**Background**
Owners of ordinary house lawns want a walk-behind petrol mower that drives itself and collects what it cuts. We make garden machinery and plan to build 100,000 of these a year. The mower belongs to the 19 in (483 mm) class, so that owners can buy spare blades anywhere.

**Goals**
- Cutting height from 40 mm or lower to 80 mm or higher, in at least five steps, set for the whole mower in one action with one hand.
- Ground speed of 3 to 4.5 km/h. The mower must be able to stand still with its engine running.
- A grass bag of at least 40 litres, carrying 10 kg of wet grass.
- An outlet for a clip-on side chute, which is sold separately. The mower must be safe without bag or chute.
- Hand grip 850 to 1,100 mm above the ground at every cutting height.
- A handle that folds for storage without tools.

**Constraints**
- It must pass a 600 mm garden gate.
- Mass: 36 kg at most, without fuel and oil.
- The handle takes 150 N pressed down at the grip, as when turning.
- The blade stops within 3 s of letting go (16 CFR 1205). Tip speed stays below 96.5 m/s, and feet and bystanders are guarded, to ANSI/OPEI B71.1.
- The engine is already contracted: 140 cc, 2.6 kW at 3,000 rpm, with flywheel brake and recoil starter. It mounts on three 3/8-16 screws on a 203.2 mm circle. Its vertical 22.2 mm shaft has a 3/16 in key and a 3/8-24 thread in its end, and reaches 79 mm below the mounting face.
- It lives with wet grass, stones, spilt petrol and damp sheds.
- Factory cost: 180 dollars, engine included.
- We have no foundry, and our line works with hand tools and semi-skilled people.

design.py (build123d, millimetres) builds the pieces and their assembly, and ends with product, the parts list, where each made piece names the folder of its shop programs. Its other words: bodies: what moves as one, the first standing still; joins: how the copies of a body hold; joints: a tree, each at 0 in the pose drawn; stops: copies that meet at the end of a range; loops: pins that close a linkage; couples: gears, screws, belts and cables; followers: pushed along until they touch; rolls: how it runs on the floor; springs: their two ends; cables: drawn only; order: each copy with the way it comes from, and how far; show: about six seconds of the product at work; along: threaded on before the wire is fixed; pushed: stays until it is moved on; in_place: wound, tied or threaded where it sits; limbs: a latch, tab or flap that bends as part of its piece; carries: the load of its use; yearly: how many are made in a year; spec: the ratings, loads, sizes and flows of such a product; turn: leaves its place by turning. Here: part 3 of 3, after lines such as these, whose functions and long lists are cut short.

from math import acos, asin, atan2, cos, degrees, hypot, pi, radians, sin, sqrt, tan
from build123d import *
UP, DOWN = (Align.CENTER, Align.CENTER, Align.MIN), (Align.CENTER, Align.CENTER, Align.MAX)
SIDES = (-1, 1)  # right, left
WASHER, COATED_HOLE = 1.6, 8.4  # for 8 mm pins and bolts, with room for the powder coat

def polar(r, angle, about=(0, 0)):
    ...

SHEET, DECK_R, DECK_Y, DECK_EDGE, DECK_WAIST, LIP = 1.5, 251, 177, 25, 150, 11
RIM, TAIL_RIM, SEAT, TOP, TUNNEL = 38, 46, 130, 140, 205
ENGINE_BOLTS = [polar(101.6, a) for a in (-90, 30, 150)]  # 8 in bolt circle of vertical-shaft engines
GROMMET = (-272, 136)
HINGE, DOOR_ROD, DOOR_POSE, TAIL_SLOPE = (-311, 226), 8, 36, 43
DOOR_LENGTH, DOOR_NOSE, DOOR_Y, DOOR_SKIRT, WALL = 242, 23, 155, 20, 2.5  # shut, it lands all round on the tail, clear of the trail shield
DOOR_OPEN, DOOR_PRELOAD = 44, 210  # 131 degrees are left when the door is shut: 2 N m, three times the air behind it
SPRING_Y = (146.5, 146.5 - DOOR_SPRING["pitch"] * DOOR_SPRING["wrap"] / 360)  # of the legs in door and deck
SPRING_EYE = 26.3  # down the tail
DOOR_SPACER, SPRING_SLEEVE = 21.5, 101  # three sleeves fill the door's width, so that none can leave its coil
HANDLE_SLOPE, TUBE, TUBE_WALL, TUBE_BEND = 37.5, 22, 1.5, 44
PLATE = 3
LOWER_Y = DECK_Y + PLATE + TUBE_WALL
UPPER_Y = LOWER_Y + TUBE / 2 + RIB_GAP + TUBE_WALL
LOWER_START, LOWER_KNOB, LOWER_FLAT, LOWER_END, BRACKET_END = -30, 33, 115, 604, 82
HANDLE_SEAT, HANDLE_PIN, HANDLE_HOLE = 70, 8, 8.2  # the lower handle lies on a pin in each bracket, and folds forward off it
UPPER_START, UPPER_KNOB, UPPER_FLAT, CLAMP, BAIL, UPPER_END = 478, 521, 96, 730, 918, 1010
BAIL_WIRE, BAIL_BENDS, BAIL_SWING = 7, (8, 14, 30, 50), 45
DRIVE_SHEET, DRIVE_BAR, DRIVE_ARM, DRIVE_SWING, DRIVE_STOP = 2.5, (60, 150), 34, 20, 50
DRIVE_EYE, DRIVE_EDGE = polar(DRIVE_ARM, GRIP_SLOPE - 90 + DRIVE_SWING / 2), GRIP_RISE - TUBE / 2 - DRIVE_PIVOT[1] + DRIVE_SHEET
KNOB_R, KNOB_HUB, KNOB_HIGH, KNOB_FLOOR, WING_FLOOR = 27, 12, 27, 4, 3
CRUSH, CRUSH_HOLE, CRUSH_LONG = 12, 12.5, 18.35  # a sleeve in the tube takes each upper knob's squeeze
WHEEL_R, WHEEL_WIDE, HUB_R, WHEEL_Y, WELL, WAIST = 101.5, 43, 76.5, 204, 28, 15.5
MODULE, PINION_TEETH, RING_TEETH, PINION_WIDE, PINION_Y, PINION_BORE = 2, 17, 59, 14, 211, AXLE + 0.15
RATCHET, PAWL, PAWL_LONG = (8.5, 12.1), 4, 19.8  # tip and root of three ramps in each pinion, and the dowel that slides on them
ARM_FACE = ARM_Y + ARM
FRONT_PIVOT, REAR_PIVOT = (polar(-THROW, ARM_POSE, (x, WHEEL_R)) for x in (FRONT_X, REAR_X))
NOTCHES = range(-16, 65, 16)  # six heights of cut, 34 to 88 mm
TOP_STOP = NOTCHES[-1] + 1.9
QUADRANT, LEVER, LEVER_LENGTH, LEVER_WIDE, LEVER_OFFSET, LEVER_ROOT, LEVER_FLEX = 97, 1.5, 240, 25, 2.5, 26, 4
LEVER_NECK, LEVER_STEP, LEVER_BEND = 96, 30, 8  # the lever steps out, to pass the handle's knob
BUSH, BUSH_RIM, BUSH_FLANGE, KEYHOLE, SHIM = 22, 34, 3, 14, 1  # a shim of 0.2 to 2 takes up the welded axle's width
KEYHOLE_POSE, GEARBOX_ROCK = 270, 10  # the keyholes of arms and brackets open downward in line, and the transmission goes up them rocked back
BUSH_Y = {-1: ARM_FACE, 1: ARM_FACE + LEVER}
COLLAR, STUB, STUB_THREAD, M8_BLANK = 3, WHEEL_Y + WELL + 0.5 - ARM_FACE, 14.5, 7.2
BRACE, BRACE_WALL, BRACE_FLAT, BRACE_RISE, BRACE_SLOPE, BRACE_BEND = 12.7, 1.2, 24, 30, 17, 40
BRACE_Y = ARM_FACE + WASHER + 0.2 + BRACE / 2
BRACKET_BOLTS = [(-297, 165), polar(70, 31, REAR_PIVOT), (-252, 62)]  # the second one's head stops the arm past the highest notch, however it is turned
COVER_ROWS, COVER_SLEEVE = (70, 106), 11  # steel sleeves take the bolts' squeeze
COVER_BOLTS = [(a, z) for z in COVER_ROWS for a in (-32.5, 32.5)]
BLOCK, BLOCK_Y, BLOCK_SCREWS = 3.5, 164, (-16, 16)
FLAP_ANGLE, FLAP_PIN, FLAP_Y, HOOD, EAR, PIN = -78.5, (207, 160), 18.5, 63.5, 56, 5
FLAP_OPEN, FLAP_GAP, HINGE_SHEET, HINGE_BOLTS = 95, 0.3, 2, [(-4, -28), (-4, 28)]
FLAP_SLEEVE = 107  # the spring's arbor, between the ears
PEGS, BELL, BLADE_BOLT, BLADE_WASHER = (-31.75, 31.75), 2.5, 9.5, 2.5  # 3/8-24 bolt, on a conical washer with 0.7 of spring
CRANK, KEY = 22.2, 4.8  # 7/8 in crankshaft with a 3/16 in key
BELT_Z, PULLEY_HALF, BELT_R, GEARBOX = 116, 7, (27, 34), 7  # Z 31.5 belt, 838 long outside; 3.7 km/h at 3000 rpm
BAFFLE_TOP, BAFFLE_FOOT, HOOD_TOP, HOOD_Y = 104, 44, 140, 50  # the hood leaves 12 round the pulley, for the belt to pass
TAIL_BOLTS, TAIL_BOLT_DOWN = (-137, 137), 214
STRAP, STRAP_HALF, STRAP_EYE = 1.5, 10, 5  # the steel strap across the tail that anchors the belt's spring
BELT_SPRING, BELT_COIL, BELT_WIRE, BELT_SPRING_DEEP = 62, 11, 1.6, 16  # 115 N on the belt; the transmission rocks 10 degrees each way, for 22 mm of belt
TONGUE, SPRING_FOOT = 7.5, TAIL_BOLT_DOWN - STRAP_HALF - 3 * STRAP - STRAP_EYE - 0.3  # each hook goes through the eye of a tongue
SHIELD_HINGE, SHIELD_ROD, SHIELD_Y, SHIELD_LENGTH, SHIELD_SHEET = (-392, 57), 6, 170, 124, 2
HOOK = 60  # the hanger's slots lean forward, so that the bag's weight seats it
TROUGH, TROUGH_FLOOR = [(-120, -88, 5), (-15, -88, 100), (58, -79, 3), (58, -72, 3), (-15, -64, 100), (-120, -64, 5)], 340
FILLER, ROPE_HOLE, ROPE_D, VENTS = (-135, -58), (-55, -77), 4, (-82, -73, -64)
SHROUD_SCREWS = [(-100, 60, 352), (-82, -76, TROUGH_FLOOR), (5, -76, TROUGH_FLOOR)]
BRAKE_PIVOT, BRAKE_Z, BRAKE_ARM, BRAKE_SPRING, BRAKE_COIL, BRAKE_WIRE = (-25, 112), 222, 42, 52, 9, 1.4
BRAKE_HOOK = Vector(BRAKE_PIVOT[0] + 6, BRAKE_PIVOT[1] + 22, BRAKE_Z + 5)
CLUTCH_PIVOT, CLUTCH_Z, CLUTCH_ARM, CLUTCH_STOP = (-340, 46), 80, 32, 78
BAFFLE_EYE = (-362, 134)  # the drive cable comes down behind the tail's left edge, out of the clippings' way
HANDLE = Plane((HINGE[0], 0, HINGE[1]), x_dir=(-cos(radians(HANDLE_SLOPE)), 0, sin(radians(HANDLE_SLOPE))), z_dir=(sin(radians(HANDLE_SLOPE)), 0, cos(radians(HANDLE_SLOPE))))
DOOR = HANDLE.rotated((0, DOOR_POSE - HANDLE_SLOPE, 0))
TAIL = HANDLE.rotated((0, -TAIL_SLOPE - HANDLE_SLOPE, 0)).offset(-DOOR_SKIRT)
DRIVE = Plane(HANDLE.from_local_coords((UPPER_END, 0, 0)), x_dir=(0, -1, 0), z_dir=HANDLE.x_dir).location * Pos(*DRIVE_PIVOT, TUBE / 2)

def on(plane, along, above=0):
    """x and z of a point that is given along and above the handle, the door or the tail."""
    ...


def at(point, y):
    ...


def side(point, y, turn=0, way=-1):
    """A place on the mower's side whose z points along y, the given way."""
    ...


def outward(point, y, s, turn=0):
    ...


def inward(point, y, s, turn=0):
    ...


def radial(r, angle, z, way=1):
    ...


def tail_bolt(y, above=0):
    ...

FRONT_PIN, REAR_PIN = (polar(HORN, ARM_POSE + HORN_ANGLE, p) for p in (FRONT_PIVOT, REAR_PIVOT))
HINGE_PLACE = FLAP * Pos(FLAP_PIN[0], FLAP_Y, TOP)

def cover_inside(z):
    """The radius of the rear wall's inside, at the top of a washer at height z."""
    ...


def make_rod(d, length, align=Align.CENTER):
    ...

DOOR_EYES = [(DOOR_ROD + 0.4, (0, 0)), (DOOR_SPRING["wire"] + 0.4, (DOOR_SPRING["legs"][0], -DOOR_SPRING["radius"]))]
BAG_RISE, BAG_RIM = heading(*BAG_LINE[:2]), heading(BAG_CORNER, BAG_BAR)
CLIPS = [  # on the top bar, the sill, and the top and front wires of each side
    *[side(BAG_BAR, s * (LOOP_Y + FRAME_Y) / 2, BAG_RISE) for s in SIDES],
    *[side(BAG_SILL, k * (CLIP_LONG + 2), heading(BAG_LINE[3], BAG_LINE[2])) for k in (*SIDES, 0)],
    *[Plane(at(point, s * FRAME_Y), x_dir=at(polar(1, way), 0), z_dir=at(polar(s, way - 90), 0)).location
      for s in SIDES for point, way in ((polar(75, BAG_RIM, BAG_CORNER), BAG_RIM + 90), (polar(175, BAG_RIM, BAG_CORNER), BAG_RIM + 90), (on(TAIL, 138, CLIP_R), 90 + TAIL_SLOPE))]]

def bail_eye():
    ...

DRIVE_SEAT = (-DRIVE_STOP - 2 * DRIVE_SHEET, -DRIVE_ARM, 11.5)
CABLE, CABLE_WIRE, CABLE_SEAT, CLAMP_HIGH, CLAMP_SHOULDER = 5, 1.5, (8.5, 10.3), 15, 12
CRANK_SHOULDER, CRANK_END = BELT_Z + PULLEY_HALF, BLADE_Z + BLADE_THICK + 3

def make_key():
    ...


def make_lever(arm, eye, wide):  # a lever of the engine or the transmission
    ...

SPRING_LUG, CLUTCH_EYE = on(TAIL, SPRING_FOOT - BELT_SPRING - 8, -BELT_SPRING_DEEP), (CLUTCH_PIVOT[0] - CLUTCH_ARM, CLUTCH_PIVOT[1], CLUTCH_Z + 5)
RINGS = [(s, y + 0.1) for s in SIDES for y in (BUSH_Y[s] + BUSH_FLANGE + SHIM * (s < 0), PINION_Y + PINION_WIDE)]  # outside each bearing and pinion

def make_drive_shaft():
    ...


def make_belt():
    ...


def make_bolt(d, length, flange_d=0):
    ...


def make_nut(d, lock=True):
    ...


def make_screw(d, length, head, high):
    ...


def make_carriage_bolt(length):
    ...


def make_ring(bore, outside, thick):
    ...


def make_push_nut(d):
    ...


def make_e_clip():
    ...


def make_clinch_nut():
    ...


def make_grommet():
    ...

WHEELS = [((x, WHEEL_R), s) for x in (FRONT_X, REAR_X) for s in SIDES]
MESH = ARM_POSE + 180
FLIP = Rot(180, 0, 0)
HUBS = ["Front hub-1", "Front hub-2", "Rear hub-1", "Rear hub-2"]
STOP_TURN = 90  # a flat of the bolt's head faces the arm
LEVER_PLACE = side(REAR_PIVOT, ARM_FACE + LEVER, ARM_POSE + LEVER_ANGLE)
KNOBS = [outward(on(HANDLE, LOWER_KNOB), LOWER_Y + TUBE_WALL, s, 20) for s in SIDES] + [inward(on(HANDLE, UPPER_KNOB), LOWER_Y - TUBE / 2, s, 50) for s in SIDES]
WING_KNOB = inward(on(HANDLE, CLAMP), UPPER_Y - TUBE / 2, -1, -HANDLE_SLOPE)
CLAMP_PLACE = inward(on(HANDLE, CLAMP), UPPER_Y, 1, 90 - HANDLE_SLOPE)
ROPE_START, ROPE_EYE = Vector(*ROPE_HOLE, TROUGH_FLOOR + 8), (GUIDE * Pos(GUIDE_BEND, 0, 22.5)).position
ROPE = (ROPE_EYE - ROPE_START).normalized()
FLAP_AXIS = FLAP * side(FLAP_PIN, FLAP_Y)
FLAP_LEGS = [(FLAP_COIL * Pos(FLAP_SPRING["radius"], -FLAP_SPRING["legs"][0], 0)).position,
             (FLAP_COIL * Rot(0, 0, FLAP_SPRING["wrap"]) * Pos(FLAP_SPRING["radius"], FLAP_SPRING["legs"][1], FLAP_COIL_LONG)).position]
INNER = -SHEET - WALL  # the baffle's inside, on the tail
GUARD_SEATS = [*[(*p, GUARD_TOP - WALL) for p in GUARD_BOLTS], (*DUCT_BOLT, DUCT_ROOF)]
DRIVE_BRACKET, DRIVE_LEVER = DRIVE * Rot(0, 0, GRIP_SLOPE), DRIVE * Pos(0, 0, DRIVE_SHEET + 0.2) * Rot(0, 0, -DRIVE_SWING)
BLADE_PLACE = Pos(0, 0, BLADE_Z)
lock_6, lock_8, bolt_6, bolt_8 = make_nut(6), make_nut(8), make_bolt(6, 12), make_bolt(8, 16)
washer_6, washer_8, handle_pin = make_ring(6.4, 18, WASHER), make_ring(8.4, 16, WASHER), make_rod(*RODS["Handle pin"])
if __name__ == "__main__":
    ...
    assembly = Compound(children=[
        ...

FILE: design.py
        Pos(at(REAR_PIVOT, 0)) * make_drive_shaft(),  # Drive shaft-1

        Pos(*CLUTCH_PIVOT, CLUTCH_Z + 0.1) * Rot(0, 0, 180) * make_lever(CLUTCH_ARM, 8, 10),  # Clutch lever-1
        Pos(0, 0, BELT_Z) * make_belt(),  # Belt-1
        Pos(CRANK / 2, 0, CRANK_SHOULDER) * make_key(),  # Key-1
        BLADE_PLACE * Pos(0, 0, -BELL) * FLIP * make_ring(10.5, 23, BLADE_WASHER),  # Blade washer-1

        BLADE_PLACE * Pos(0, 0, -BELL - BLADE_WASHER) * FLIP * make_bolt(BLADE_BOLT, 38),  # Blade bolt-1
        *[Pos(*p, SEAT - SHEET) * FLIP * make_bolt(BLADE_BOLT, 22, 20.6) for p in ENGINE_BOLTS],  # Engine screw
        *[Pos(x, y, SEAT) * make_clinch_nut() for x, y, _ in GUARD_SEATS],  # Clinch nut
        *[Pos(p) * FLIP * washer_6 for p in GUARD_SEATS],  # Guard washer
        *[Pos(p) * FLIP * Pos(0, 0, WASHER) * bolt_6 for p in GUARD_SEATS],  # Guard bolt
        *[outward(p, DECK_Y + PLATE, s, STOP_TURN) * bolt_8 for s in SIDES for p in BRACKET_BOLTS],  # Bracket bolt
        *[inward(p, DECK_Y - SHEET, s) * lock_8 for s in SIDES for p in BRACKET_BOLTS],  # Bracket nut
        *[radial(DECK_R - SHEET - 0.08, a, z, -1) * make_bolt(8, 20) for a, z in COVER_BOLTS],  # Cover bolt
        *[radial(DECK_R, a, z) * make_ring(8.4, COVER_SLEEVE, cover_inside(z) - DECK_R) for a, z in COVER_BOLTS[:2]],  # Lower cover sleeve
        *[radial(DECK_R, a, z) * make_ring(8.4, COVER_SLEEVE, cover_inside(z) - DECK_R) for a, z in COVER_BOLTS[2:]],  # Upper cover sleeve
        *[radial(cover_inside(z), a, z) * make_ring(8.4, 24, 2) for a, z in COVER_BOLTS],  # Cover washer
        *[radial(cover_inside(z) + 2, a, z) * lock_8 for a, z in COVER_BOLTS],  # Cover nut
        *[Pos(FRONT_PIVOT[0] + dx, s * BLOCK_Y, FRONT_PIVOT[1] - BLOCK) * FLIP * make_screw(5.5, 19, 10.4, 4.5) for s in SIDES for dx in BLOCK_SCREWS],  # Block screw
        *[tail_bolt(y) * make_bolt(6, 16) for y in TAIL_BOLTS],  # Baffle bolt
        *[tail_bolt(y, INNER - STRAP) * FLIP * lock_6 for y in TAIL_BOLTS],  # Baffle nut
        *[HINGE_PLACE * Pos(*p, -SHEET) * FLIP * bolt_6 for p in HINGE_BOLTS],  # Hinge bolt
        *[HINGE_PLACE * Pos(*p, HINGE_SHEET) * lock_6 for p in HINGE_BOLTS],  # Hinge nut
        *[FLAP_AXIS * Rot(a, 0, 0) * Pos(0, 0, HOOD + 0.3) * make_push_nut(PIN) for a in (0, 180)],  # Flap push nut
        *[outward(HINGE, LOWER_Y + TUBE_WALL, s) * make_push_nut(DOOR_ROD) for s in SIDES],  # Door push nut
        *[inward(HINGE, DECK_Y - 0.2, s) * make_ring(DOOR_ROD + 0.4, 18, DOOR_SPACER) for s in SIDES],  # Door spacer
        *[side(HINGE, (k + 0.5) * SPRING_SLEEVE) * make_ring(DOOR_ROD + 0.4, 18, SPRING_SLEEVE) for k in (*SIDES, 0)],  # Spring sleeve
        FLAP_AXIS * Pos(0, 0, -FLAP_SLEEVE / 2) * make_ring(PIN + 0.3, 11, FLAP_SLEEVE),  # Flap sleeve-1
        *[outward(SHIELD_HINGE, DECK_Y + PLATE, s) * make_push_nut(SHIELD_ROD) for s in SIDES],  # Shield push nut
        *[outward(p, BRACE_Y - BRACE / 2 + 2 * BRACE_WALL + 0.5, 1) * make_push_nut(8) for p in (FRONT_PIN, REAR_PIN)],  # Brace push nut
        *[outward(p, ARM_FACE, 1) * washer_8 for p in (FRONT_PIN, REAR_PIN)],  # Brace washer
        DRIVE_LEVER * Pos(0, 0, DRIVE_SHEET + 0.1) * make_push_nut(HANDLE_PIN),  # Drive push nut-1
        outward(REAR_PIVOT, BUSH_Y[-1] + BUSH_FLANGE, -1) * make_ring(13, 19, SHIM),  # Shim-1
        *[outward(REAR_PIVOT, y + 0.02, s, 270) * make_e_clip() for s, y in RINGS],  # Retaining ring
        *[outward(REAR_PIVOT, PINION_Y + PAWL / 2, s, MESH) * Rot(0, 90, 0) * Pos(0, 0, 0.1 - RATCHET[0]) * make_rod(PAWL, PAWL_LONG, UP) for s in SIDES],  # Dowel
        *[outward(p, ARM_FACE + STUB, s) * make_ring(8.4, 21, 4) for p, s in WHEELS],  # Wheel washer
        *[outward(p, ARM_FACE + STUB + 4, s) * lock_8 for p, s in WHEELS],  # Wheel nut
        *[inward(on(HANDLE, LOWER_KNOB), DECK_Y, s, -HANDLE_SLOPE) * make_carriage_bolt(20) for s in SIDES],  # Lower handle bolt
        *[outward(on(HANDLE, UPPER_KNOB), UPPER_Y + TUBE_WALL, s) * make_screw(8, 45, 18, 4) for s in SIDES],  # Upper handle bolt
        *[outward(on(HANDLE, UPPER_KNOB), LOWER_Y - TUBE / 2, s) * make_ring(8.4, CRUSH, CRUSH_LONG) for s in SIDES],  # Crush sleeve
        *[place * Pos(0, 0, KNOB_FLOOR) * make_nut(8, False) for place in KNOBS],  # Knob nut
        WING_KNOB * Pos(0, 0, WING_FLOOR) * make_nut(6, False),  # Wing knob nut-1
        CLAMP_PLACE * Pos(0, 0, CLAMP_HIGH) * make_bolt(6, 35),  # Clamp bolt-1
        outward(on(HANDLE, CLAMP), UPPER_Y + TUBE / 2, 1) * lock_6,  # Clamp nut-1
        *[Pos(p) * make_screw(5, 12, 9.5, 3.7) for p in SHROUD_SCREWS],  # Shroud screw
        Pos(*GROMMET, TUNNEL) * make_grommet(),  # Grommet-1
    ])


def copies(name, *numbers):
    return [f"{name}-{n}" for n in numbers]


def put(name, count, way, travel):
    return {"put": copies(name, *range(1, count + 1)), "from": way, "travel": travel}


def one(name, way, travel):
    return {"put": [name], "from": way, "travel": travel}


def from_sides(name, travel, inside=False, first=1, each=1):
    """The right copies, then the left ones, each from its own side."""
    return [{"put": copies(name, *range(first + k * each, first + (k + 1) * each)), "from": (0, -s if inside else s, 0), "travel": travel} for k, s in enumerate(SIDES)]


def knob_on(k, s):  # the star knobs and the wing knob are moulded round their nuts, not pushed on
    return [{"group": f"knob {k}", "steps": [{"put": [f"Knob nut-{k}"]}, one(f"Star knob-{k}", (0, -s, 0), 30)]}, one(f"@knob {k}", (0, s, 0), 40)]


def hinge(name, on, moves, at, axis=(0, 1, 0), **more):
    return {"name": name, "type": "hinge", "on": on, "moves": moves, "at": at, "axis": axis, **more}


STEEL, ZINC, GREY, RED = "mild steel S235", "zinc steel", "#5c6066 plastic", "#b3201b paint"
MADE = {
    ("steel DC01", RED): ["Deck", "Door stop"],
    (STEEL, "#6a6e73 paint"): ["Right bracket", "Left bracket", "Lower handle", "Upper handle", "Saddle rib", "Handle pin", "Drive bracket", "Drive lever", "Cross brace"],
    (STEEL, ZINC): ["Front axle", "Tie rod", "Front arm", "Rear arm", "Door rod", "Flap hinge", "Flap pin", "Shield rod", "Hanger rod", "Rope guide", "Brace pin", "Belt strap"],
    ("structural steel S355", ZINC): ["Bag frame", "Bag stay", "Bail"],
    ("cold-heading steel C10C", ZINC): ["Stub", "Index pin"],
    ("steel C45", ZINC): ["Bell support"],
    ("alloy steel 42CrMo4", "black paint"): ["Blade"],
    ("spring steel", ZINC): ["Height lever", "Right door spring", "Left door spring", "Flap spring", "Brake spring", "Belt spring"],
    ("sintered steel", "blackened steel"): ["Right pinion", "Left pinion", "Blade adapter", "Pulley half"],
    ("sintered bronze", "bronze"): ["Shaft bearing"],
    ("PP-GF30", GREY): ["Front cover"],  # it carries the front axle
    ("PP", GREY): ["Belt guard", "Rear baffle", "Rear door", "Side flap", "Star knob", "Wing knob", "Cable clamp", "Trail shield", "Bag clip"],
    ("PP", "#8d9298 plastic"): ["Shroud"],
    ("PP", "#c9cbcd plastic"): ["Wheel cap", "Dust cover"],
    ("PA6", "#c9cbcd plastic"): ["Front hub", "Rear hub"],  # they run on the stubs, and bear the heat that cures the tyres
    ("acetal (POM)", GREY): ["Bushing block"],
    ("rubber NR", "black rubber"): ["Tyre"],
    ("TPE", "black rubber"): ["Lever grip"],
    ("fabric", "#9a9da1 fabric"): ["Bag wrap", "Bag side"],
}
ENGINE = "petrol engine 140 cc 2.6 kW, vertical shaft, with tank, air box, shielded muffler, recoil starter and flywheel brake"
TRANSMISSION = "mower transmission 7:1 with clutch and return spring"


def unit(name, material, finish, grams=None, threads=()):
    found = [{"male": male, "d": d, "pitch": pitch, "from": a, "to": b} for male, d, pitch, a, b in threads]
    return {"bought": name, "material": material, "finish": finish, **({"grams": grams} if grams else {}), **({"threads": found} if found else {})}


def screw(name, d, pitch, length):
    return unit(name, "steel", ZINC, threads=[(True, d, pitch, (0, 0, 0), (0, 0, -length))])


BOUGHT = {
    "Engine": unit(ENGINE, "aluminium", "aluminium", 7600, [(False, BLADE_BOLT, 1.588, (*p, SEAT), (*p, SEAT + 26)) for p in ENGINE_BOLTS]
                   + [(False, 5, 0.8, (x, y, z - WALL), (x, y, z - WALL - 14)) for x, y, z in SHROUD_SCREWS]),
    "Crankshaft": unit(ENGINE, "steel", "steel", threads=[(False, BLADE_BOLT, 1.058, (0, 0, CRANK_END), (0, 0, CRANK_END + 38))]),
    "Fuel tank": unit(ENGINE, "HDPE", GREY, 300), "Fuel cap": unit(ENGINE, "HDPE", GREY, 30), "Dipstick": unit(ENGINE, "PA6", "#e0b020 plastic", 50),
    "Muffler": unit(ENGINE, "steel", "steel", 550), "Muffler shield": unit(ENGINE, "steel", "aluminised steel"), "Air box": unit(ENGINE, "PP", GREY, 400), "Brake lever": unit(ENGINE, "steel", ZINC),
    "Starter grip": unit("starter grip", "PP", GREY, 25),
    "Transmission": unit(TRANSMISSION, "aluminium", "aluminium", 700),
    "Input pulley": unit(TRANSMISSION, "steel", ZINC, 120), "Clutch lever": unit(TRANSMISSION, "steel", ZINC),
    "Drive shaft": unit(TRANSMISSION, "steel", "steel"),
    "Belt": unit("V-belt Z 31.5, 10 x 838 outside", "rubber", "black rubber"), "Key": unit("square key 3/16 in x 60", "steel", "steel"),
    "Blade bolt": screw("hexagon bolt 3/8-24 x 1.5 in, grade 8, with locking patch", BLADE_BOLT, 1.058, 38), "Engine screw": screw("serrated flange screw 3/8-16 x 7/8 in", BLADE_BOLT, 1.588, 22),
    "Lower handle bolt": screw("carriage bolt M8x20, short square neck", 8, 1.25, 20), "Upper handle bolt": screw("cup head bolt M8x45, ribbed neck", 8, 1.25, 45),
    "Guard bolt": screw("hexagon screw M6x12 with locking patch", 6, 1, 12),
    "Shroud screw": screw("pan head screw M5x12 with locking patch", 5, 0.8, 12),
    "Flap push nut": unit("push nut for 5 mm", "spring steel", ZINC), "Shield push nut": unit("push nut for 6 mm", "spring steel", ZINC),
    **{name: unit("push nut for 8 mm", "spring steel", ZINC) for name in ("Door push nut", "Brace push nut", "Drive push nut")},
    "Blade washer": unit("conical spring washer DIN 6796 10.5 x 23 x 2.5, 22 kN", "spring steel", ZINC), "Shim": unit("shim ring DIN 988 13 x 19", "steel", "steel"),
    **{f"{name} cover sleeve": unit(f"steel spacer tube 8.4 x {COVER_SLEEVE}, cut to {cover_inside(z) - DECK_R:.2f}", "steel", ZINC) for name, z in zip(("Lower", "Upper"), COVER_ROWS)},
    "Door spacer": unit(f"nylon tube 8.4 x 18, cut to {DOOR_SPACER}", "PA6", GREY), "Spring sleeve": unit(f"nylon tube 8.4 x 18, cut to {SPRING_SLEEVE}", "PA6", GREY),
    "Flap sleeve": unit(f"nylon tube 5.3 x 11, cut to {FLAP_SLEEVE}", "PA6", GREY),
    "Crush sleeve": unit(f"steel spacer tube 8.4 x {CRUSH}, cut to {CRUSH_LONG}", "steel", ZINC),
    "Dowel": unit(f"needle roller DIN 5402-3 {PAWL} x {PAWL_LONG}, length h13, hardened", "bearing steel 100Cr6", "steel"),
    "Wheel washer": unit("washer DIN 7349 8.4 x 21 x 4", "steel", ZINC), "Grommet": unit("grommet 5 x 14", "rubber", "black rubber"),
    "Guard washer": unit("washer ISO 7093 6.4 x 18 x 1.6", "steel", ZINC), "Cover washer": unit("washer ISO 7093 8.4 x 24 x 2", "steel", ZINC),
    **{name: {"bought": size} for size, names in {
        "CLINCH M6": ["Clinch nut"], "ISO4017 M6x12": ["Hinge bolt"], "ISO4017 M6x16": ["Baffle bolt"], "ISO4017 M6x35": ["Clamp bolt"],
        "ISO4017 M8x16": ["Bracket bolt"], "ISO4017 M8x20": ["Cover bolt"], "TAPPING 5.5x19": ["Block screw"],
        "ISO7040 M8": ["Bracket nut", "Cover nut", "Wheel nut"], "ISO7040 M6": ["Baffle nut", "Hinge nut", "Clamp nut"], "ISO4032 M8": ["Knob nut"], "ISO4032 M6": ["Wing knob nut"],
        "ISO7089 M8": ["Brace washer"], "DIN6799 10": ["Retaining ring"]}.items() for name in names},
}
PIECES = {name: {"folder": name.lower().replace(" ", "_"), "material": material, "finish": finish} for (material, finish), names in MADE.items() for name in names} | BOUGHT
for name in ("Right door spring", "Left door spring", "Flap spring", "Bag clip"):
    PIECES[name]["flexible"] = True
PIECES["Index pin"]["set"] = True

X, Y, Z, NX, NY, NZ = (1, 0, 0), (0, 1, 0), (0, 0, 1), (-1, 0, 0), (0, -1, 0), (0, 0, -1)
FLAP_OUT, FLAP_ALONG = (*polar(1, FLAP_ANGLE), 0), (*polar(1, FLAP_ANGLE + 90), 0)
FLAP_BACK = tuple(-v for v in FLAP_ALONG)
BAIL_AT = at(on(HANDLE, BAIL), 0)
DOWN_HANDLE = tuple(-HANDLE.x_dir)
PINIONS = {"right pinion": "Right pinion-1", "left pinion": "Left pinion-1"}


def down_the_handle(n):
    """A control cable's way from the clamp, under the left tube, and between bracket and door: n is 1 for the brake, -1 for the drive."""
    way = [(CLAMP - 23, n * CABLE_SEAT[0], SEAT_Y), (640, -8 + 5 * n, 178), *[(s, -15, LOWER_Y + 3 * n) for s in (570, 400, 270)],
           (210, -15 + 3 * n, DECK_Y - 12), (150, -5 + 3 * n, DECK_Y - 14), (70, 20 + 3 * n, DECK_Y - 16), (-10, 30 + 3 * n, DECK_Y - 16)]
    return [["frame", at(on(HANDLE, s, above), y), DOWN_HANDLE] for s, above, y in way]


SEAT_Y, BRAKE_Y, DOWN_RISER = UPPER_Y - CABLE_SEAT[1], BRAKE_PIVOT[1] + BRAKE_ARM, -DRIVE_BRACKET.x_axis.direction
BRAKE_SHEATH = [["frame", at(on(HANDLE, CLAMP + CLAMP_SHOULDER, CABLE_SEAT[0]), SEAT_Y), DOWN_HANDLE], *down_the_handle(1), ["frame", (-220, 158, 228), X], ["frame", (-84, BRAKE_Y, BRAKE_Z + 5), X]]
DRIVE_SHEATH = [["frame", (DRIVE_BRACKET * Pos(DRIVE_SEAT)).position, DOWN_RISER],
                *[["frame", at(on(HANDLE, s, above), y), DOWN_HANDLE] for s, above, y in ((UPPER_END - 35, -24, 178), (BAIL, -16, 184), (CLAMP + 23, -CABLE_SEAT[0], SEAT_Y))], *down_the_handle(-1),
                ["frame", (*GROMMET, TUNNEL), NZ], ["frame", (-310, 138, 150), (-1, 0, -0.5)], ["frame", (*BAFFLE_EYE, BAFFLE_TOP), (-0.2, -0.4, -1)], ["frame", (CLUTCH_EYE[0], CLUTCH_STOP + 4, CLUTCH_EYE[2]), NY]]


product = {
    "name": "Self-propelled rotary lawn mower, 19 in",
    "yearly": 100000,
    "pieces": PIECES,
    "bodies": {
        # counted with the frame: the bag, which lifts up and back off its hooks once the door is open; the upper handle, which folds back
        # once its knobs are slackened; the lower one, which folds forward about the door rod once its knobs are off and its bolts drawn back;
        # the knobs and the filler caps, which unscrew; and the transmission, which its spring rocks about the shaft until the belt is taut
        "frame": ["Deck-1"],
        "crank": ["Crankshaft-1", "Key-1", *copies("Pulley half", 1, 2), "Blade adapter-1", "Blade-1", "Bell support-1", "Blade washer-1", "Blade bolt-1"],
        "input": ["Input pulley-1"],
        "shaft": ["Drive shaft-1", "Shim-1", *copies("Dowel", 1, 2), *copies("Retaining ring", 1, 2, 3, 4)],
        "right pinion": ["Right pinion-1"], "left pinion": ["Left pinion-1"],
        "rear axle": ["Tie rod-1", "Height lever-1", "Index pin-1", "Lever grip-1", "Brace pin-2", "Brace washer-2", "Brace push nut-2", *[c for name in ("Rear arm", "Shaft bearing", "Dust cover") for c in copies(name, 1, 2)],
                      *[c for name in ("Stub", "Wheel washer", "Wheel nut") for c in copies(name, 3, 4)]],
        "front axle": ["Front axle-1", "Brace pin-1", "Brace washer-1", "Brace push nut-1", *[c for name in ("Front arm", "Wheel cap", "Stub", "Wheel washer", "Wheel nut") for c in copies(name, 1, 2)]],
        "brace": ["Cross brace-1"],
        **{f"wheel {k + 1}": [f"Tyre-{k + 1}", hub] for k, hub in enumerate(HUBS)},
        "door": ["Rear door-1"], "flap": ["Side flap-1"], "shield": ["Trail shield-1"], "bail": ["Bail-1"], "brake": ["Brake lever-1"],
        "drive lever": ["Drive lever-1"], "clutch": ["Clutch lever-1"],
    },

    "joins": [
        *[["Front axle-1", c, "weld"] for c in copies("Front arm", 1, 2)], *[["Tie rod-1", c, "weld"] for c in copies("Rear arm", 1, 2)],  # MIG; the tie rod's welds lie in the arms' chamfers
        *[[f"Stub-{k + 1}", c, "weld"] for k, c in enumerate(copies("Front arm", 1, 2) + copies("Rear arm", 1, 2))],
        ["Brace pin-1", "Front arm-2", "weld"], ["Brace pin-2", "Rear arm-2", "weld"],  # these and the next are plug welds from behind
        *[[f"Handle pin-{k}", f"{name} bracket-1", "weld"] for k, name in enumerate(("Right", "Left", "Drive"), 1)],
        *[[c, "Upper handle-1", "weld"] for c in ("Drive bracket-1", *copies("Saddle rib", 1, 2, 3, 4))],
        ["Hanger rod-1", "Bag frame-1", "weld"], ["Bag stay-1", "Bag frame-1", "weld"], *[[c, "Deck-1", "weld"] for c in copies("Door stop", 1, 2)],  # resistance welds
        ["Hanger rod-1", "Right bracket-1", "rests"], ["Hanger rod-1", "Left bracket-1", "rests"],
        *[[c, "Bag wrap-1", "sew"] for c in copies("Bag side", 1, 2)],
        *[join for k, cloth in enumerate(5 * ["Bag wrap-1"] + 3 * ["Bag side-1"] + 3 * ["Bag side-2"], 1) for join in ([f"Bag clip-{k}", cloth, "sew"], [f"Bag clip-{k}", "Bag frame-1", "snap"])],
        *[[f"Tyre-{k + 1}", hub, "overmould"] for k, hub in enumerate(HUBS)],
        *[[f"Star knob-{k}", f"Knob nut-{k}", "overmould"] for k in range(1, 5)], ["Wing knob-1", "Wing knob nut-1", "overmould"],
        ["Lever grip-1", "Height lever-1", "overmould"], ["Index pin-1", "Height lever-1", "stake"],
        *[[c, "Deck-1", "press"] for c in copies("Clinch nut", 1, 2, 3, 4)],
        # a push nut is pressed on, and then holds by its spring teeth
        *[[f"Brace push nut-{k}", f"Brace pin-{k}", "press"] for k in (1, 2)], ["Drive push nut-1", "Handle pin-3", "press"],
        *[[c, rod, "press"] for name, rod in (("Flap push nut", "Flap pin-1"), ("Door push nut", "Door rod-1"), ("Shield push nut", "Shield rod-1")) for c in copies(name, 1, 2)],
        *[[c, "Drive shaft-1", "snap"] for c in copies("Retaining ring", 1, 2, 3, 4)], ["Grommet-1", "Deck-1", "snap"],
    ],
    "joints": [
        hinge("crank", "frame", "crank", (0, 0, SEAT), NZ),
        hinge("input", "frame", "input", (REAR_PIVOT[0], 0, BELT_Z), NZ),
        hinge("height", "frame", "rear axle", at(REAR_PIVOT, 0), range=(NOTCHES[0], TOP_STOP), after={"latch": LEVER_FLEX}, holds_by=["Index pin-1", "Left bracket-1"]),
        hinge("front axle", "frame", "front axle", at(FRONT_PIVOT, 0)),
        hinge("brace", "rear axle", "brace", at(REAR_PIN, ARM_FACE + 2)),
        hinge("shaft", "rear axle", "shaft", at(REAR_PIVOT, 0)),
        *[hinge(name, "rear axle", name, at(REAR_PIVOT, s * (PINION_Y + 9))) for name, s in zip(PINIONS, SIDES)],
        *[hinge(f"wheel {k + 1}", "front axle" if k < 2 else "rear axle", f"wheel {k + 1}", at(p, s * (WHEEL_Y + 15))) for k, (p, s) in enumerate(WHEELS)],
        # the door's whole range is -79 to 44: with the bag off, its springs shut it on the deck's tail
        hinge("door", "frame", "door", at(HINGE, 0), range=(0, DOOR_OPEN), holds_by="hand"),
        hinge("flap", "frame", "flap", FLAP_AXIS.position, FLAP_BACK, range=(0, FLAP_OPEN), holds_by="hand"),
        hinge("shield", "frame", "shield", at(SHIELD_HINGE, 0), slack=True),
        hinge("bail", "frame", "bail", BAIL_AT, NY, range=(0, BAIL_SWING), holds_by="hand"),
        hinge("brake", "frame", "brake", (*BRAKE_PIVOT, BRAKE_Z), Z),
        hinge("drive lever", "frame", "drive lever", DRIVE.position, HANDLE.x_dir, range=(0, DRIVE_SWING), holds_by="hand"),
        hinge("clutch", "frame", "clutch", (*CLUTCH_PIVOT, CLUTCH_Z), NZ),
    ],
    "loops": [{"between": ["brace", "front axle"], "at": at(FRONT_PIN, ARM_FACE + 2), "axis": Y}],
    "limbs": [{"name": "latch", "of": "Height lever-1", "box": [(LEVER_ROOT, -25, -LEVER_STEP - 10), (LEVER_LENGTH + 5, 32, 12)], "at": (LEVER_PLACE * Pos(LEVER_ROOT, 8, LEVER / 2)).position, "axis": LEVER_PLACE.y_axis.direction, "range": (0, LEVER_FLEX), "with": ["Lever grip-1", "Index pin-1"]}],
    "stops": [
        {"joint": "height", "at": NOTCHES[0], "between": ["Tie rod-1", "Left bracket-1"]}, {"joint": "height", "at": TOP_STOP, "between": ["Rear arm-2", "Bracket bolt-5"]},
        {"joint": "door", "at": 0, "between": ["Rear door-1", "Bag clip-1"]}, {"joint": "door", "at": DOOR_OPEN, "between": ["Rear door-1", "Door stop-1"]},
        {"joint": "flap", "at": 0, "between": ["Side flap-1", "Deck-1"]}, {"joint": "flap", "at": FLAP_OPEN, "between": ["Side flap-1", "Flap hinge-1"]},
        {"joint": "bail", "at": 0, "between": ["Brake lever-1", "Engine-1"]}, {"joint": "bail", "at": BAIL_SWING, "between": ["Bail-1", "Upper handle-1"]},
        {"joint": "drive lever", "at": 0, "between": ["Clutch lever-1", "Transmission-1"]}, {"joint": "drive lever", "at": DRIVE_SWING, "between": ["Drive lever-1", "Upper handle-1"]},
    ],
    "couples": [
        {"follows": "input", "drive": "crank", "between": ["Input pulley-1", "Pulley half-1"], "belt": "Belt-1"},
        # the gears are inside the transmission; they drive only while its clutch is closed
        {"follows": "shaft", "drive": "input", "ratio": 1 / GEARBOX, "between": ["Drive shaft-1", "Input pulley-1"]},
        *[{"follows": f"wheel {k + 2}", "drive": name, "ratio": PINION_TEETH / RING_TEETH, "between": [f"Rear hub-{k}", copy]} for k, (name, copy) in enumerate(PINIONS.items(), 1)],
        # the bail frees the engine's brake, and the drive lever alone closes the clutch: the mower starts and stands with its drive off
        {"follows": "brake", "drive": "bail", "ratio": 0.7, "cable": True},
        {"follows": "clutch", "drive": "drive lever", "ratio": DRIVE_ARM / CLUTCH_ARM, "cable": True},
    ],
    # each dowel pushes its pinion forward only, so the outer wheel runs ahead in a turn, and the mower can be pushed
    "followers": [{"joint": name, "between": [copy, f"Dowel-{k}"], "pushed": True} for k, (name, copy) in enumerate(PINIONS.items(), 1)],
    "rolls": {"along": X, "wheels": [[f"wheel {k}", f"Tyre-{k}"] for k in range(1, 5)], "driven_by": "wheel 3"},
    "springs": [
        {"copy": "Brake spring-1", "from": ["brake", BRAKE_HOOK], "to": ["frame", BRAKE_HOOK + Vector(BRAKE_SPRING, 0, 0)]},
        *[{"copy": f"{name} door spring-1", "from": ["door", at(on(DOOR, *DOOR_EYES[1][1]), s * (DOOR_Y - 1))], "to": ["frame", at(on(TAIL, SPRING_EYE + 2, -SHEET), s * SPRING_Y[1])]} for name, s in zip(("Right", "Left"), SIDES)],
        {"copy": "Flap spring-1", "from": ["frame", FLAP_LEGS[0]], "to": ["flap", FLAP_LEGS[1]]},
        {"copy": "Belt spring-1", "from": ["frame", at(on(TAIL, SPRING_FOOT, -BELT_SPRING_DEEP), 0)], "to": ["frame", at(on(TAIL, SPRING_FOOT - BELT_SPRING, -BELT_SPRING_DEEP), 0)]},
    ],
    # the starter rope, whose recoil spring holds the knotted-on grip against the guide; the wires of brake and drive, and their sheaths.
    "cables": [
        {"d": ROPE_D, "finish": "white nylon", "through": [["frame", (*ROPE_HOLE, TROUGH_FLOOR - 15), Z], ["frame", ROPE_START, ROPE], ["frame", ROPE_EYE, ROPE], ["frame", ROPE_EYE + ROPE * 44, ROPE]]},
        {"d": CABLE_WIRE, "finish": "steel", "through": [["bail", bail_eye() + BAIL_AT, Y], ["bail", bail_eye() + BAIL_AT + (0, BAIL_WIRE, 0) - HANDLE.x_dir * 2, DOWN_HANDLE], *BRAKE_SHEATH, ["brake", (BRAKE_PIVOT[0], BRAKE_Y, BRAKE_Z + 3), X]]},
        {"d": CABLE_WIRE, "finish": "steel", "through": [["drive lever", (DRIVE_LEVER * Pos(*DRIVE_EYE, DRIVE_SHEET + 1)).position, DOWN_RISER], *DRIVE_SHEATH, ["clutch", (*CLUTCH_EYE[:2], CLUTCH_Z + 3), NY]]},
        *[{"d": CABLE, "finish": "black rubber", "through": sheath} for sheath in (BRAKE_SHEATH, DRIVE_SHEATH)],
    ],
    "order": [
        {"put": ["Deck-1"]}, put("Door stop", 2, TAIL.z_dir, 20), put("Clinch nut", 4, Z, 20), one("Grommet-1", Z, 20),
        one("Rear baffle-1", NZ, 150), put("Baffle bolt", 2, TAIL.z_dir, 20), one("Belt strap-1", -TAIL.z_dir, 14), put("Baffle nut", 2, -TAIL.z_dir, 15),
        one("Guard washer-4", NZ, 30), one("Guard bolt-4", NZ, 30),
        *[step for k, (name, s) in enumerate(zip(("Right", "Left"), SIDES), 1) for step in (
            {"group": f"{name} bracket", "steps": [{"put": [f"{name} bracket-1"]}, one(f"Handle pin-{k}", (0, s, 0), 15)]}, one(f"@{name} bracket", (0, s, 0), 40))],
        *from_sides("Bracket bolt", 30, each=3),
        *[{"put": copies("Bracket nut", 3 * k + n), "path": [(0, -70 * s, 0), way]} for k, s in enumerate(SIDES) for n, way in ((1, (-150, 0, 0)), (2, (-150, 0, 0)), (3, (0, 0, -60)))],
        {"group": "rear axle", "steps": [{"put": ["Tie rod-1"]}, *from_sides("Rear arm", 30), *from_sides("Stub", 20, first=3), one("Brace pin-2", Y, 20)]},
        one("@rear axle", NZ, 150),
        {"put": ["Transmission-1", "Input pulley-1", "Drive shaft-1", "Clutch lever-1"], "turn": {"at": at(REAR_PIVOT, 0), "axis": NY, "angle": GEARBOX_ROCK}, "from": NZ, "travel": 150},
        {"group": "lever", "steps": [{"put": ["Height lever-1"]}, one("Index pin-1", NY, 15), one("Lever grip-1", LEVER_PLACE.x_axis.direction, 60)]}, one("@lever", Y, 80),  # the grip is moulded on
        *from_sides("Shaft bearing", 70), one("Shim-1", NY, 60), {"put": copies("Retaining ring", 1, 3), "from": Z, "travel": 20},
        one("Front cover-1", X, 150),
        *[one(name, (*polar(way, a), 0), travel) for k, (a, _) in reversed([*enumerate(COVER_BOLTS)]) for name, way, travel in (  # upper row first: the spanner comes up between the ribs
            (f"Cover bolt-{k + 1}", -1, 30), (f"{('Lower', 'Upper')[k // 2]} cover sleeve-{k % 2 + 1}", 1, 19), (f"Cover washer-{k + 1}", 1, 16), (f"Cover nut-{k + 1}", 1, 15))],
        {"group": "front axle", "steps": [{"put": ["Front axle-1"]}, *from_sides("Front arm", 30), *from_sides("Stub", 20), one("Brace pin-1", Y, 20)]},
        {"put": ["@front axle"], "path": [(0, 0, -20), (6, 0, 0), (0, 0, -100)]},
        put("Bushing block", 2, NZ, 50), put("Block screw", 4, NZ, 50), put("Brace washer", 2, Y, 20), one("Cross brace-1", Y, 30), put("Brace push nut", 2, Y, 20),
        one("Flap hinge-1", Z, 30), put("Hinge bolt", 2, NZ, 30), put("Hinge nut", 2, Z, 20),
        {"group": "flap spring", "steps": [{"put": ["Flap spring-1"]}, one("Flap sleeve-1", FLAP_BACK, 110)]}, one("@flap spring", Z, 40), one("Side flap-1", (*FLAP_OUT[:2], 1), 100),
        one("Flap pin-1", FLAP_BACK, 140), one("Flap push nut-1", FLAP_BACK, 15), one("Flap push nut-2", FLAP_ALONG, 15),
        {"put": ["Engine-1", "Crankshaft-1", "Fuel tank-1", "Fuel cap-1", "Dipstick-1", "Muffler-1", "Muffler shield-1", "Air box-1", "Brake lever-1"], "from": Z, "travel": 200},
        put("Engine screw", 3, NZ, 40), one("Brake spring-1", Z, 20), one("Key-1", X, 20), one("Pulley half-1", NZ, 90),
        {"put": ["Belt-1"], "in_place": "wound"},  # an endless belt: its loop is fed back through the duct and laid over the input pulley
        one("Pulley half-2", NZ, 90), {"put": ["Belt spring-1"], "path": [(0, -20, 0), (0, 0, -90)]},
        {"put": ["Belt guard-1"], "path": [(7.5, 0, 0), (0, 0, -120)]}, put("Guard washer", 3, NZ, 30), put("Guard bolt", 3, NZ, 30),
        one("Blade adapter-1", NZ, 90), one("Blade-1", NZ, 50), one("Bell support-1", NZ, 30), one("Blade washer-1", NZ, 30), one("Blade bolt-1", NZ, 60),
        one("Shroud-1", Z, 180), put("Shroud screw", 3, Z, 50),
        one("Trail shield-1", NZ, 60), one("Shield rod-1", NY, 400), *from_sides("Shield push nut", 20),
        *from_sides("Wheel cap", 70), *from_sides("Dust cover", 70),
        *[{"put": [f"Dowel-{k}"], "path": [at(polar(16, MESH), 0), (0, 40 * s, 0)]} for k, s in enumerate(SIDES, 1)], one("Right pinion-1", NY, 30), one("Left pinion-1", Y, 30),
        {"put": copies("Retaining ring", 2, 4), "from": Z, "travel": 20},
        *[step for k, (hub, (_, s)) in enumerate(zip(HUBS, WHEELS)) for step in (  # each tyre is cured on its hub, not pushed on
            {"group": f"wheel {k + 1}", "steps": [{"put": [hub]}, one(f"Tyre-{k + 1}", (0, s, 0), 50)]},
            one(f"@wheel {k + 1}", (0, s, 0), 70), one(f"Wheel washer-{k + 1}", (0, s, 0), 30), one(f"Wheel nut-{k + 1}", (0, s, 0), 30))],
        one("Lower handle-1", HANDLE.z_dir, 160), *from_sides("Lower handle bolt", 25, True), *knob_on(1, -1), *knob_on(2, 1),
        {"put": copies("Door spacer", 1, 2), "path": [-HANDLE.z_dir * 22, HANDLE.x_dir * 120]},  # each waits on a pilot pin, which the rod pushes out
        {"group": "cloth", "steps": [{"put": ["Bag wrap-1"]}, *from_sides("Bag side", 10)]},
        {"group": "bag", "steps": [{"put": ["Bag frame-1"]}, one("Hanger rod-1", NX, 30), one("Bag stay-1", NX, 60), one("@cloth", at(polar(1, BAG_RISE), 0), 600),
                                   # the clips come sewn to the cloth, and are snapped on one by one
                                   *[one(f"Bag clip-{k}", -place.x_axis.direction, 20) for k, place in enumerate(CLIPS, 1)]]},
        {"put": ["@bag"], "path": [at(polar(16, HOOK), 0), (-200, 0, 100)]},
        *[{"group": f"{name} coil", "steps": [{"put": [f"{name} door spring-1"]}, one(f"Spring sleeve-{k}", (0, -s, 0), 60)]} for k, name, s in ((1, "Right", -1), (2, "Left", 1))],
        {"group": "door", "steps": [{"put": ["Rear door-1"]}, *[{"put": [f"@{name} coil"], "path": [(0, -6 * s, 0), -DOOR.z_dir * 60]} for name, s in zip(("Right", "Left"), SIDES)],
                                    one("Spring sleeve-3", -DOOR.z_dir, 60)]},
        one("@door", at(polar(1, 100), 0), 120),  # the springs' legs go into the deck's holes, and are wound up as the door goes in
        one("Door rod-1", NY, 400), *from_sides("Door push nut", 20),
        {"group": "drive bracket", "steps": [{"put": ["Drive bracket-1"]}, one("Handle pin-3", HANDLE.x_dir, 15)]},
        {"group": "upper handle", "steps": [{"put": ["Upper handle-1"]}, *from_sides("Saddle rib", 20, True, each=2), one("@drive bracket", HANDLE.x_dir, 20)]},
        one("@upper handle", HANDLE.x_dir, 200), *from_sides("Upper handle bolt", 60), *from_sides("Crush sleeve", 45, True), *knob_on(3, 1), *knob_on(4, -1),
        one("Drive lever-1", HANDLE.x_dir, 40), one("Drive push nut-1", HANDLE.x_dir, 15),
        one("Bail-1", HANDLE.z_dir, 40),  # its legs are squeezed 18 mm together and spring into the holes
        one("Cable clamp-1", NY, 30), one("Clamp bolt-1", NY, 50), one("Clamp nut-1", Y, 20), one("Rope guide-1", NY, 70),
        {"group": "wing knob", "steps": [{"put": ["Wing knob nut-1"]}, one("Wing knob-1", NY, 20)]}, one("@wing knob", Y, 30), one("Starter grip-1", ROPE, 45),
    ],
    "carries": [{"on": ["Bag frame-1"], "newtons": 100}],  # a bag of wet grass
    "spec": {"size": [1497, 524, 955], "grams": 32000, "hot": {"Muffler-1": 350}, "loads": [{"on": "Upper handle-1", "newtons": 150, "way": NZ}, {"joint": "crank", "newton_metres": 8.3}]},
    "show": [
        {"move": {"bail": BAIL_SWING}, "seconds": 0.8}, {"move": {"drive lever": DRIVE_SWING}, "seconds": 0.5},
        {"move": {"crank": 10800}, "seconds": 3.2, "steady": True},
        {"move": {"drive lever": 0}, "seconds": 0.4}, {"move": {"bail": 0}, "seconds": 0.5},
        {"move": {"flap": 60}, "seconds": 0.6}, {"move": {"flap": 0}, "seconds": 0.6},
    ],
}
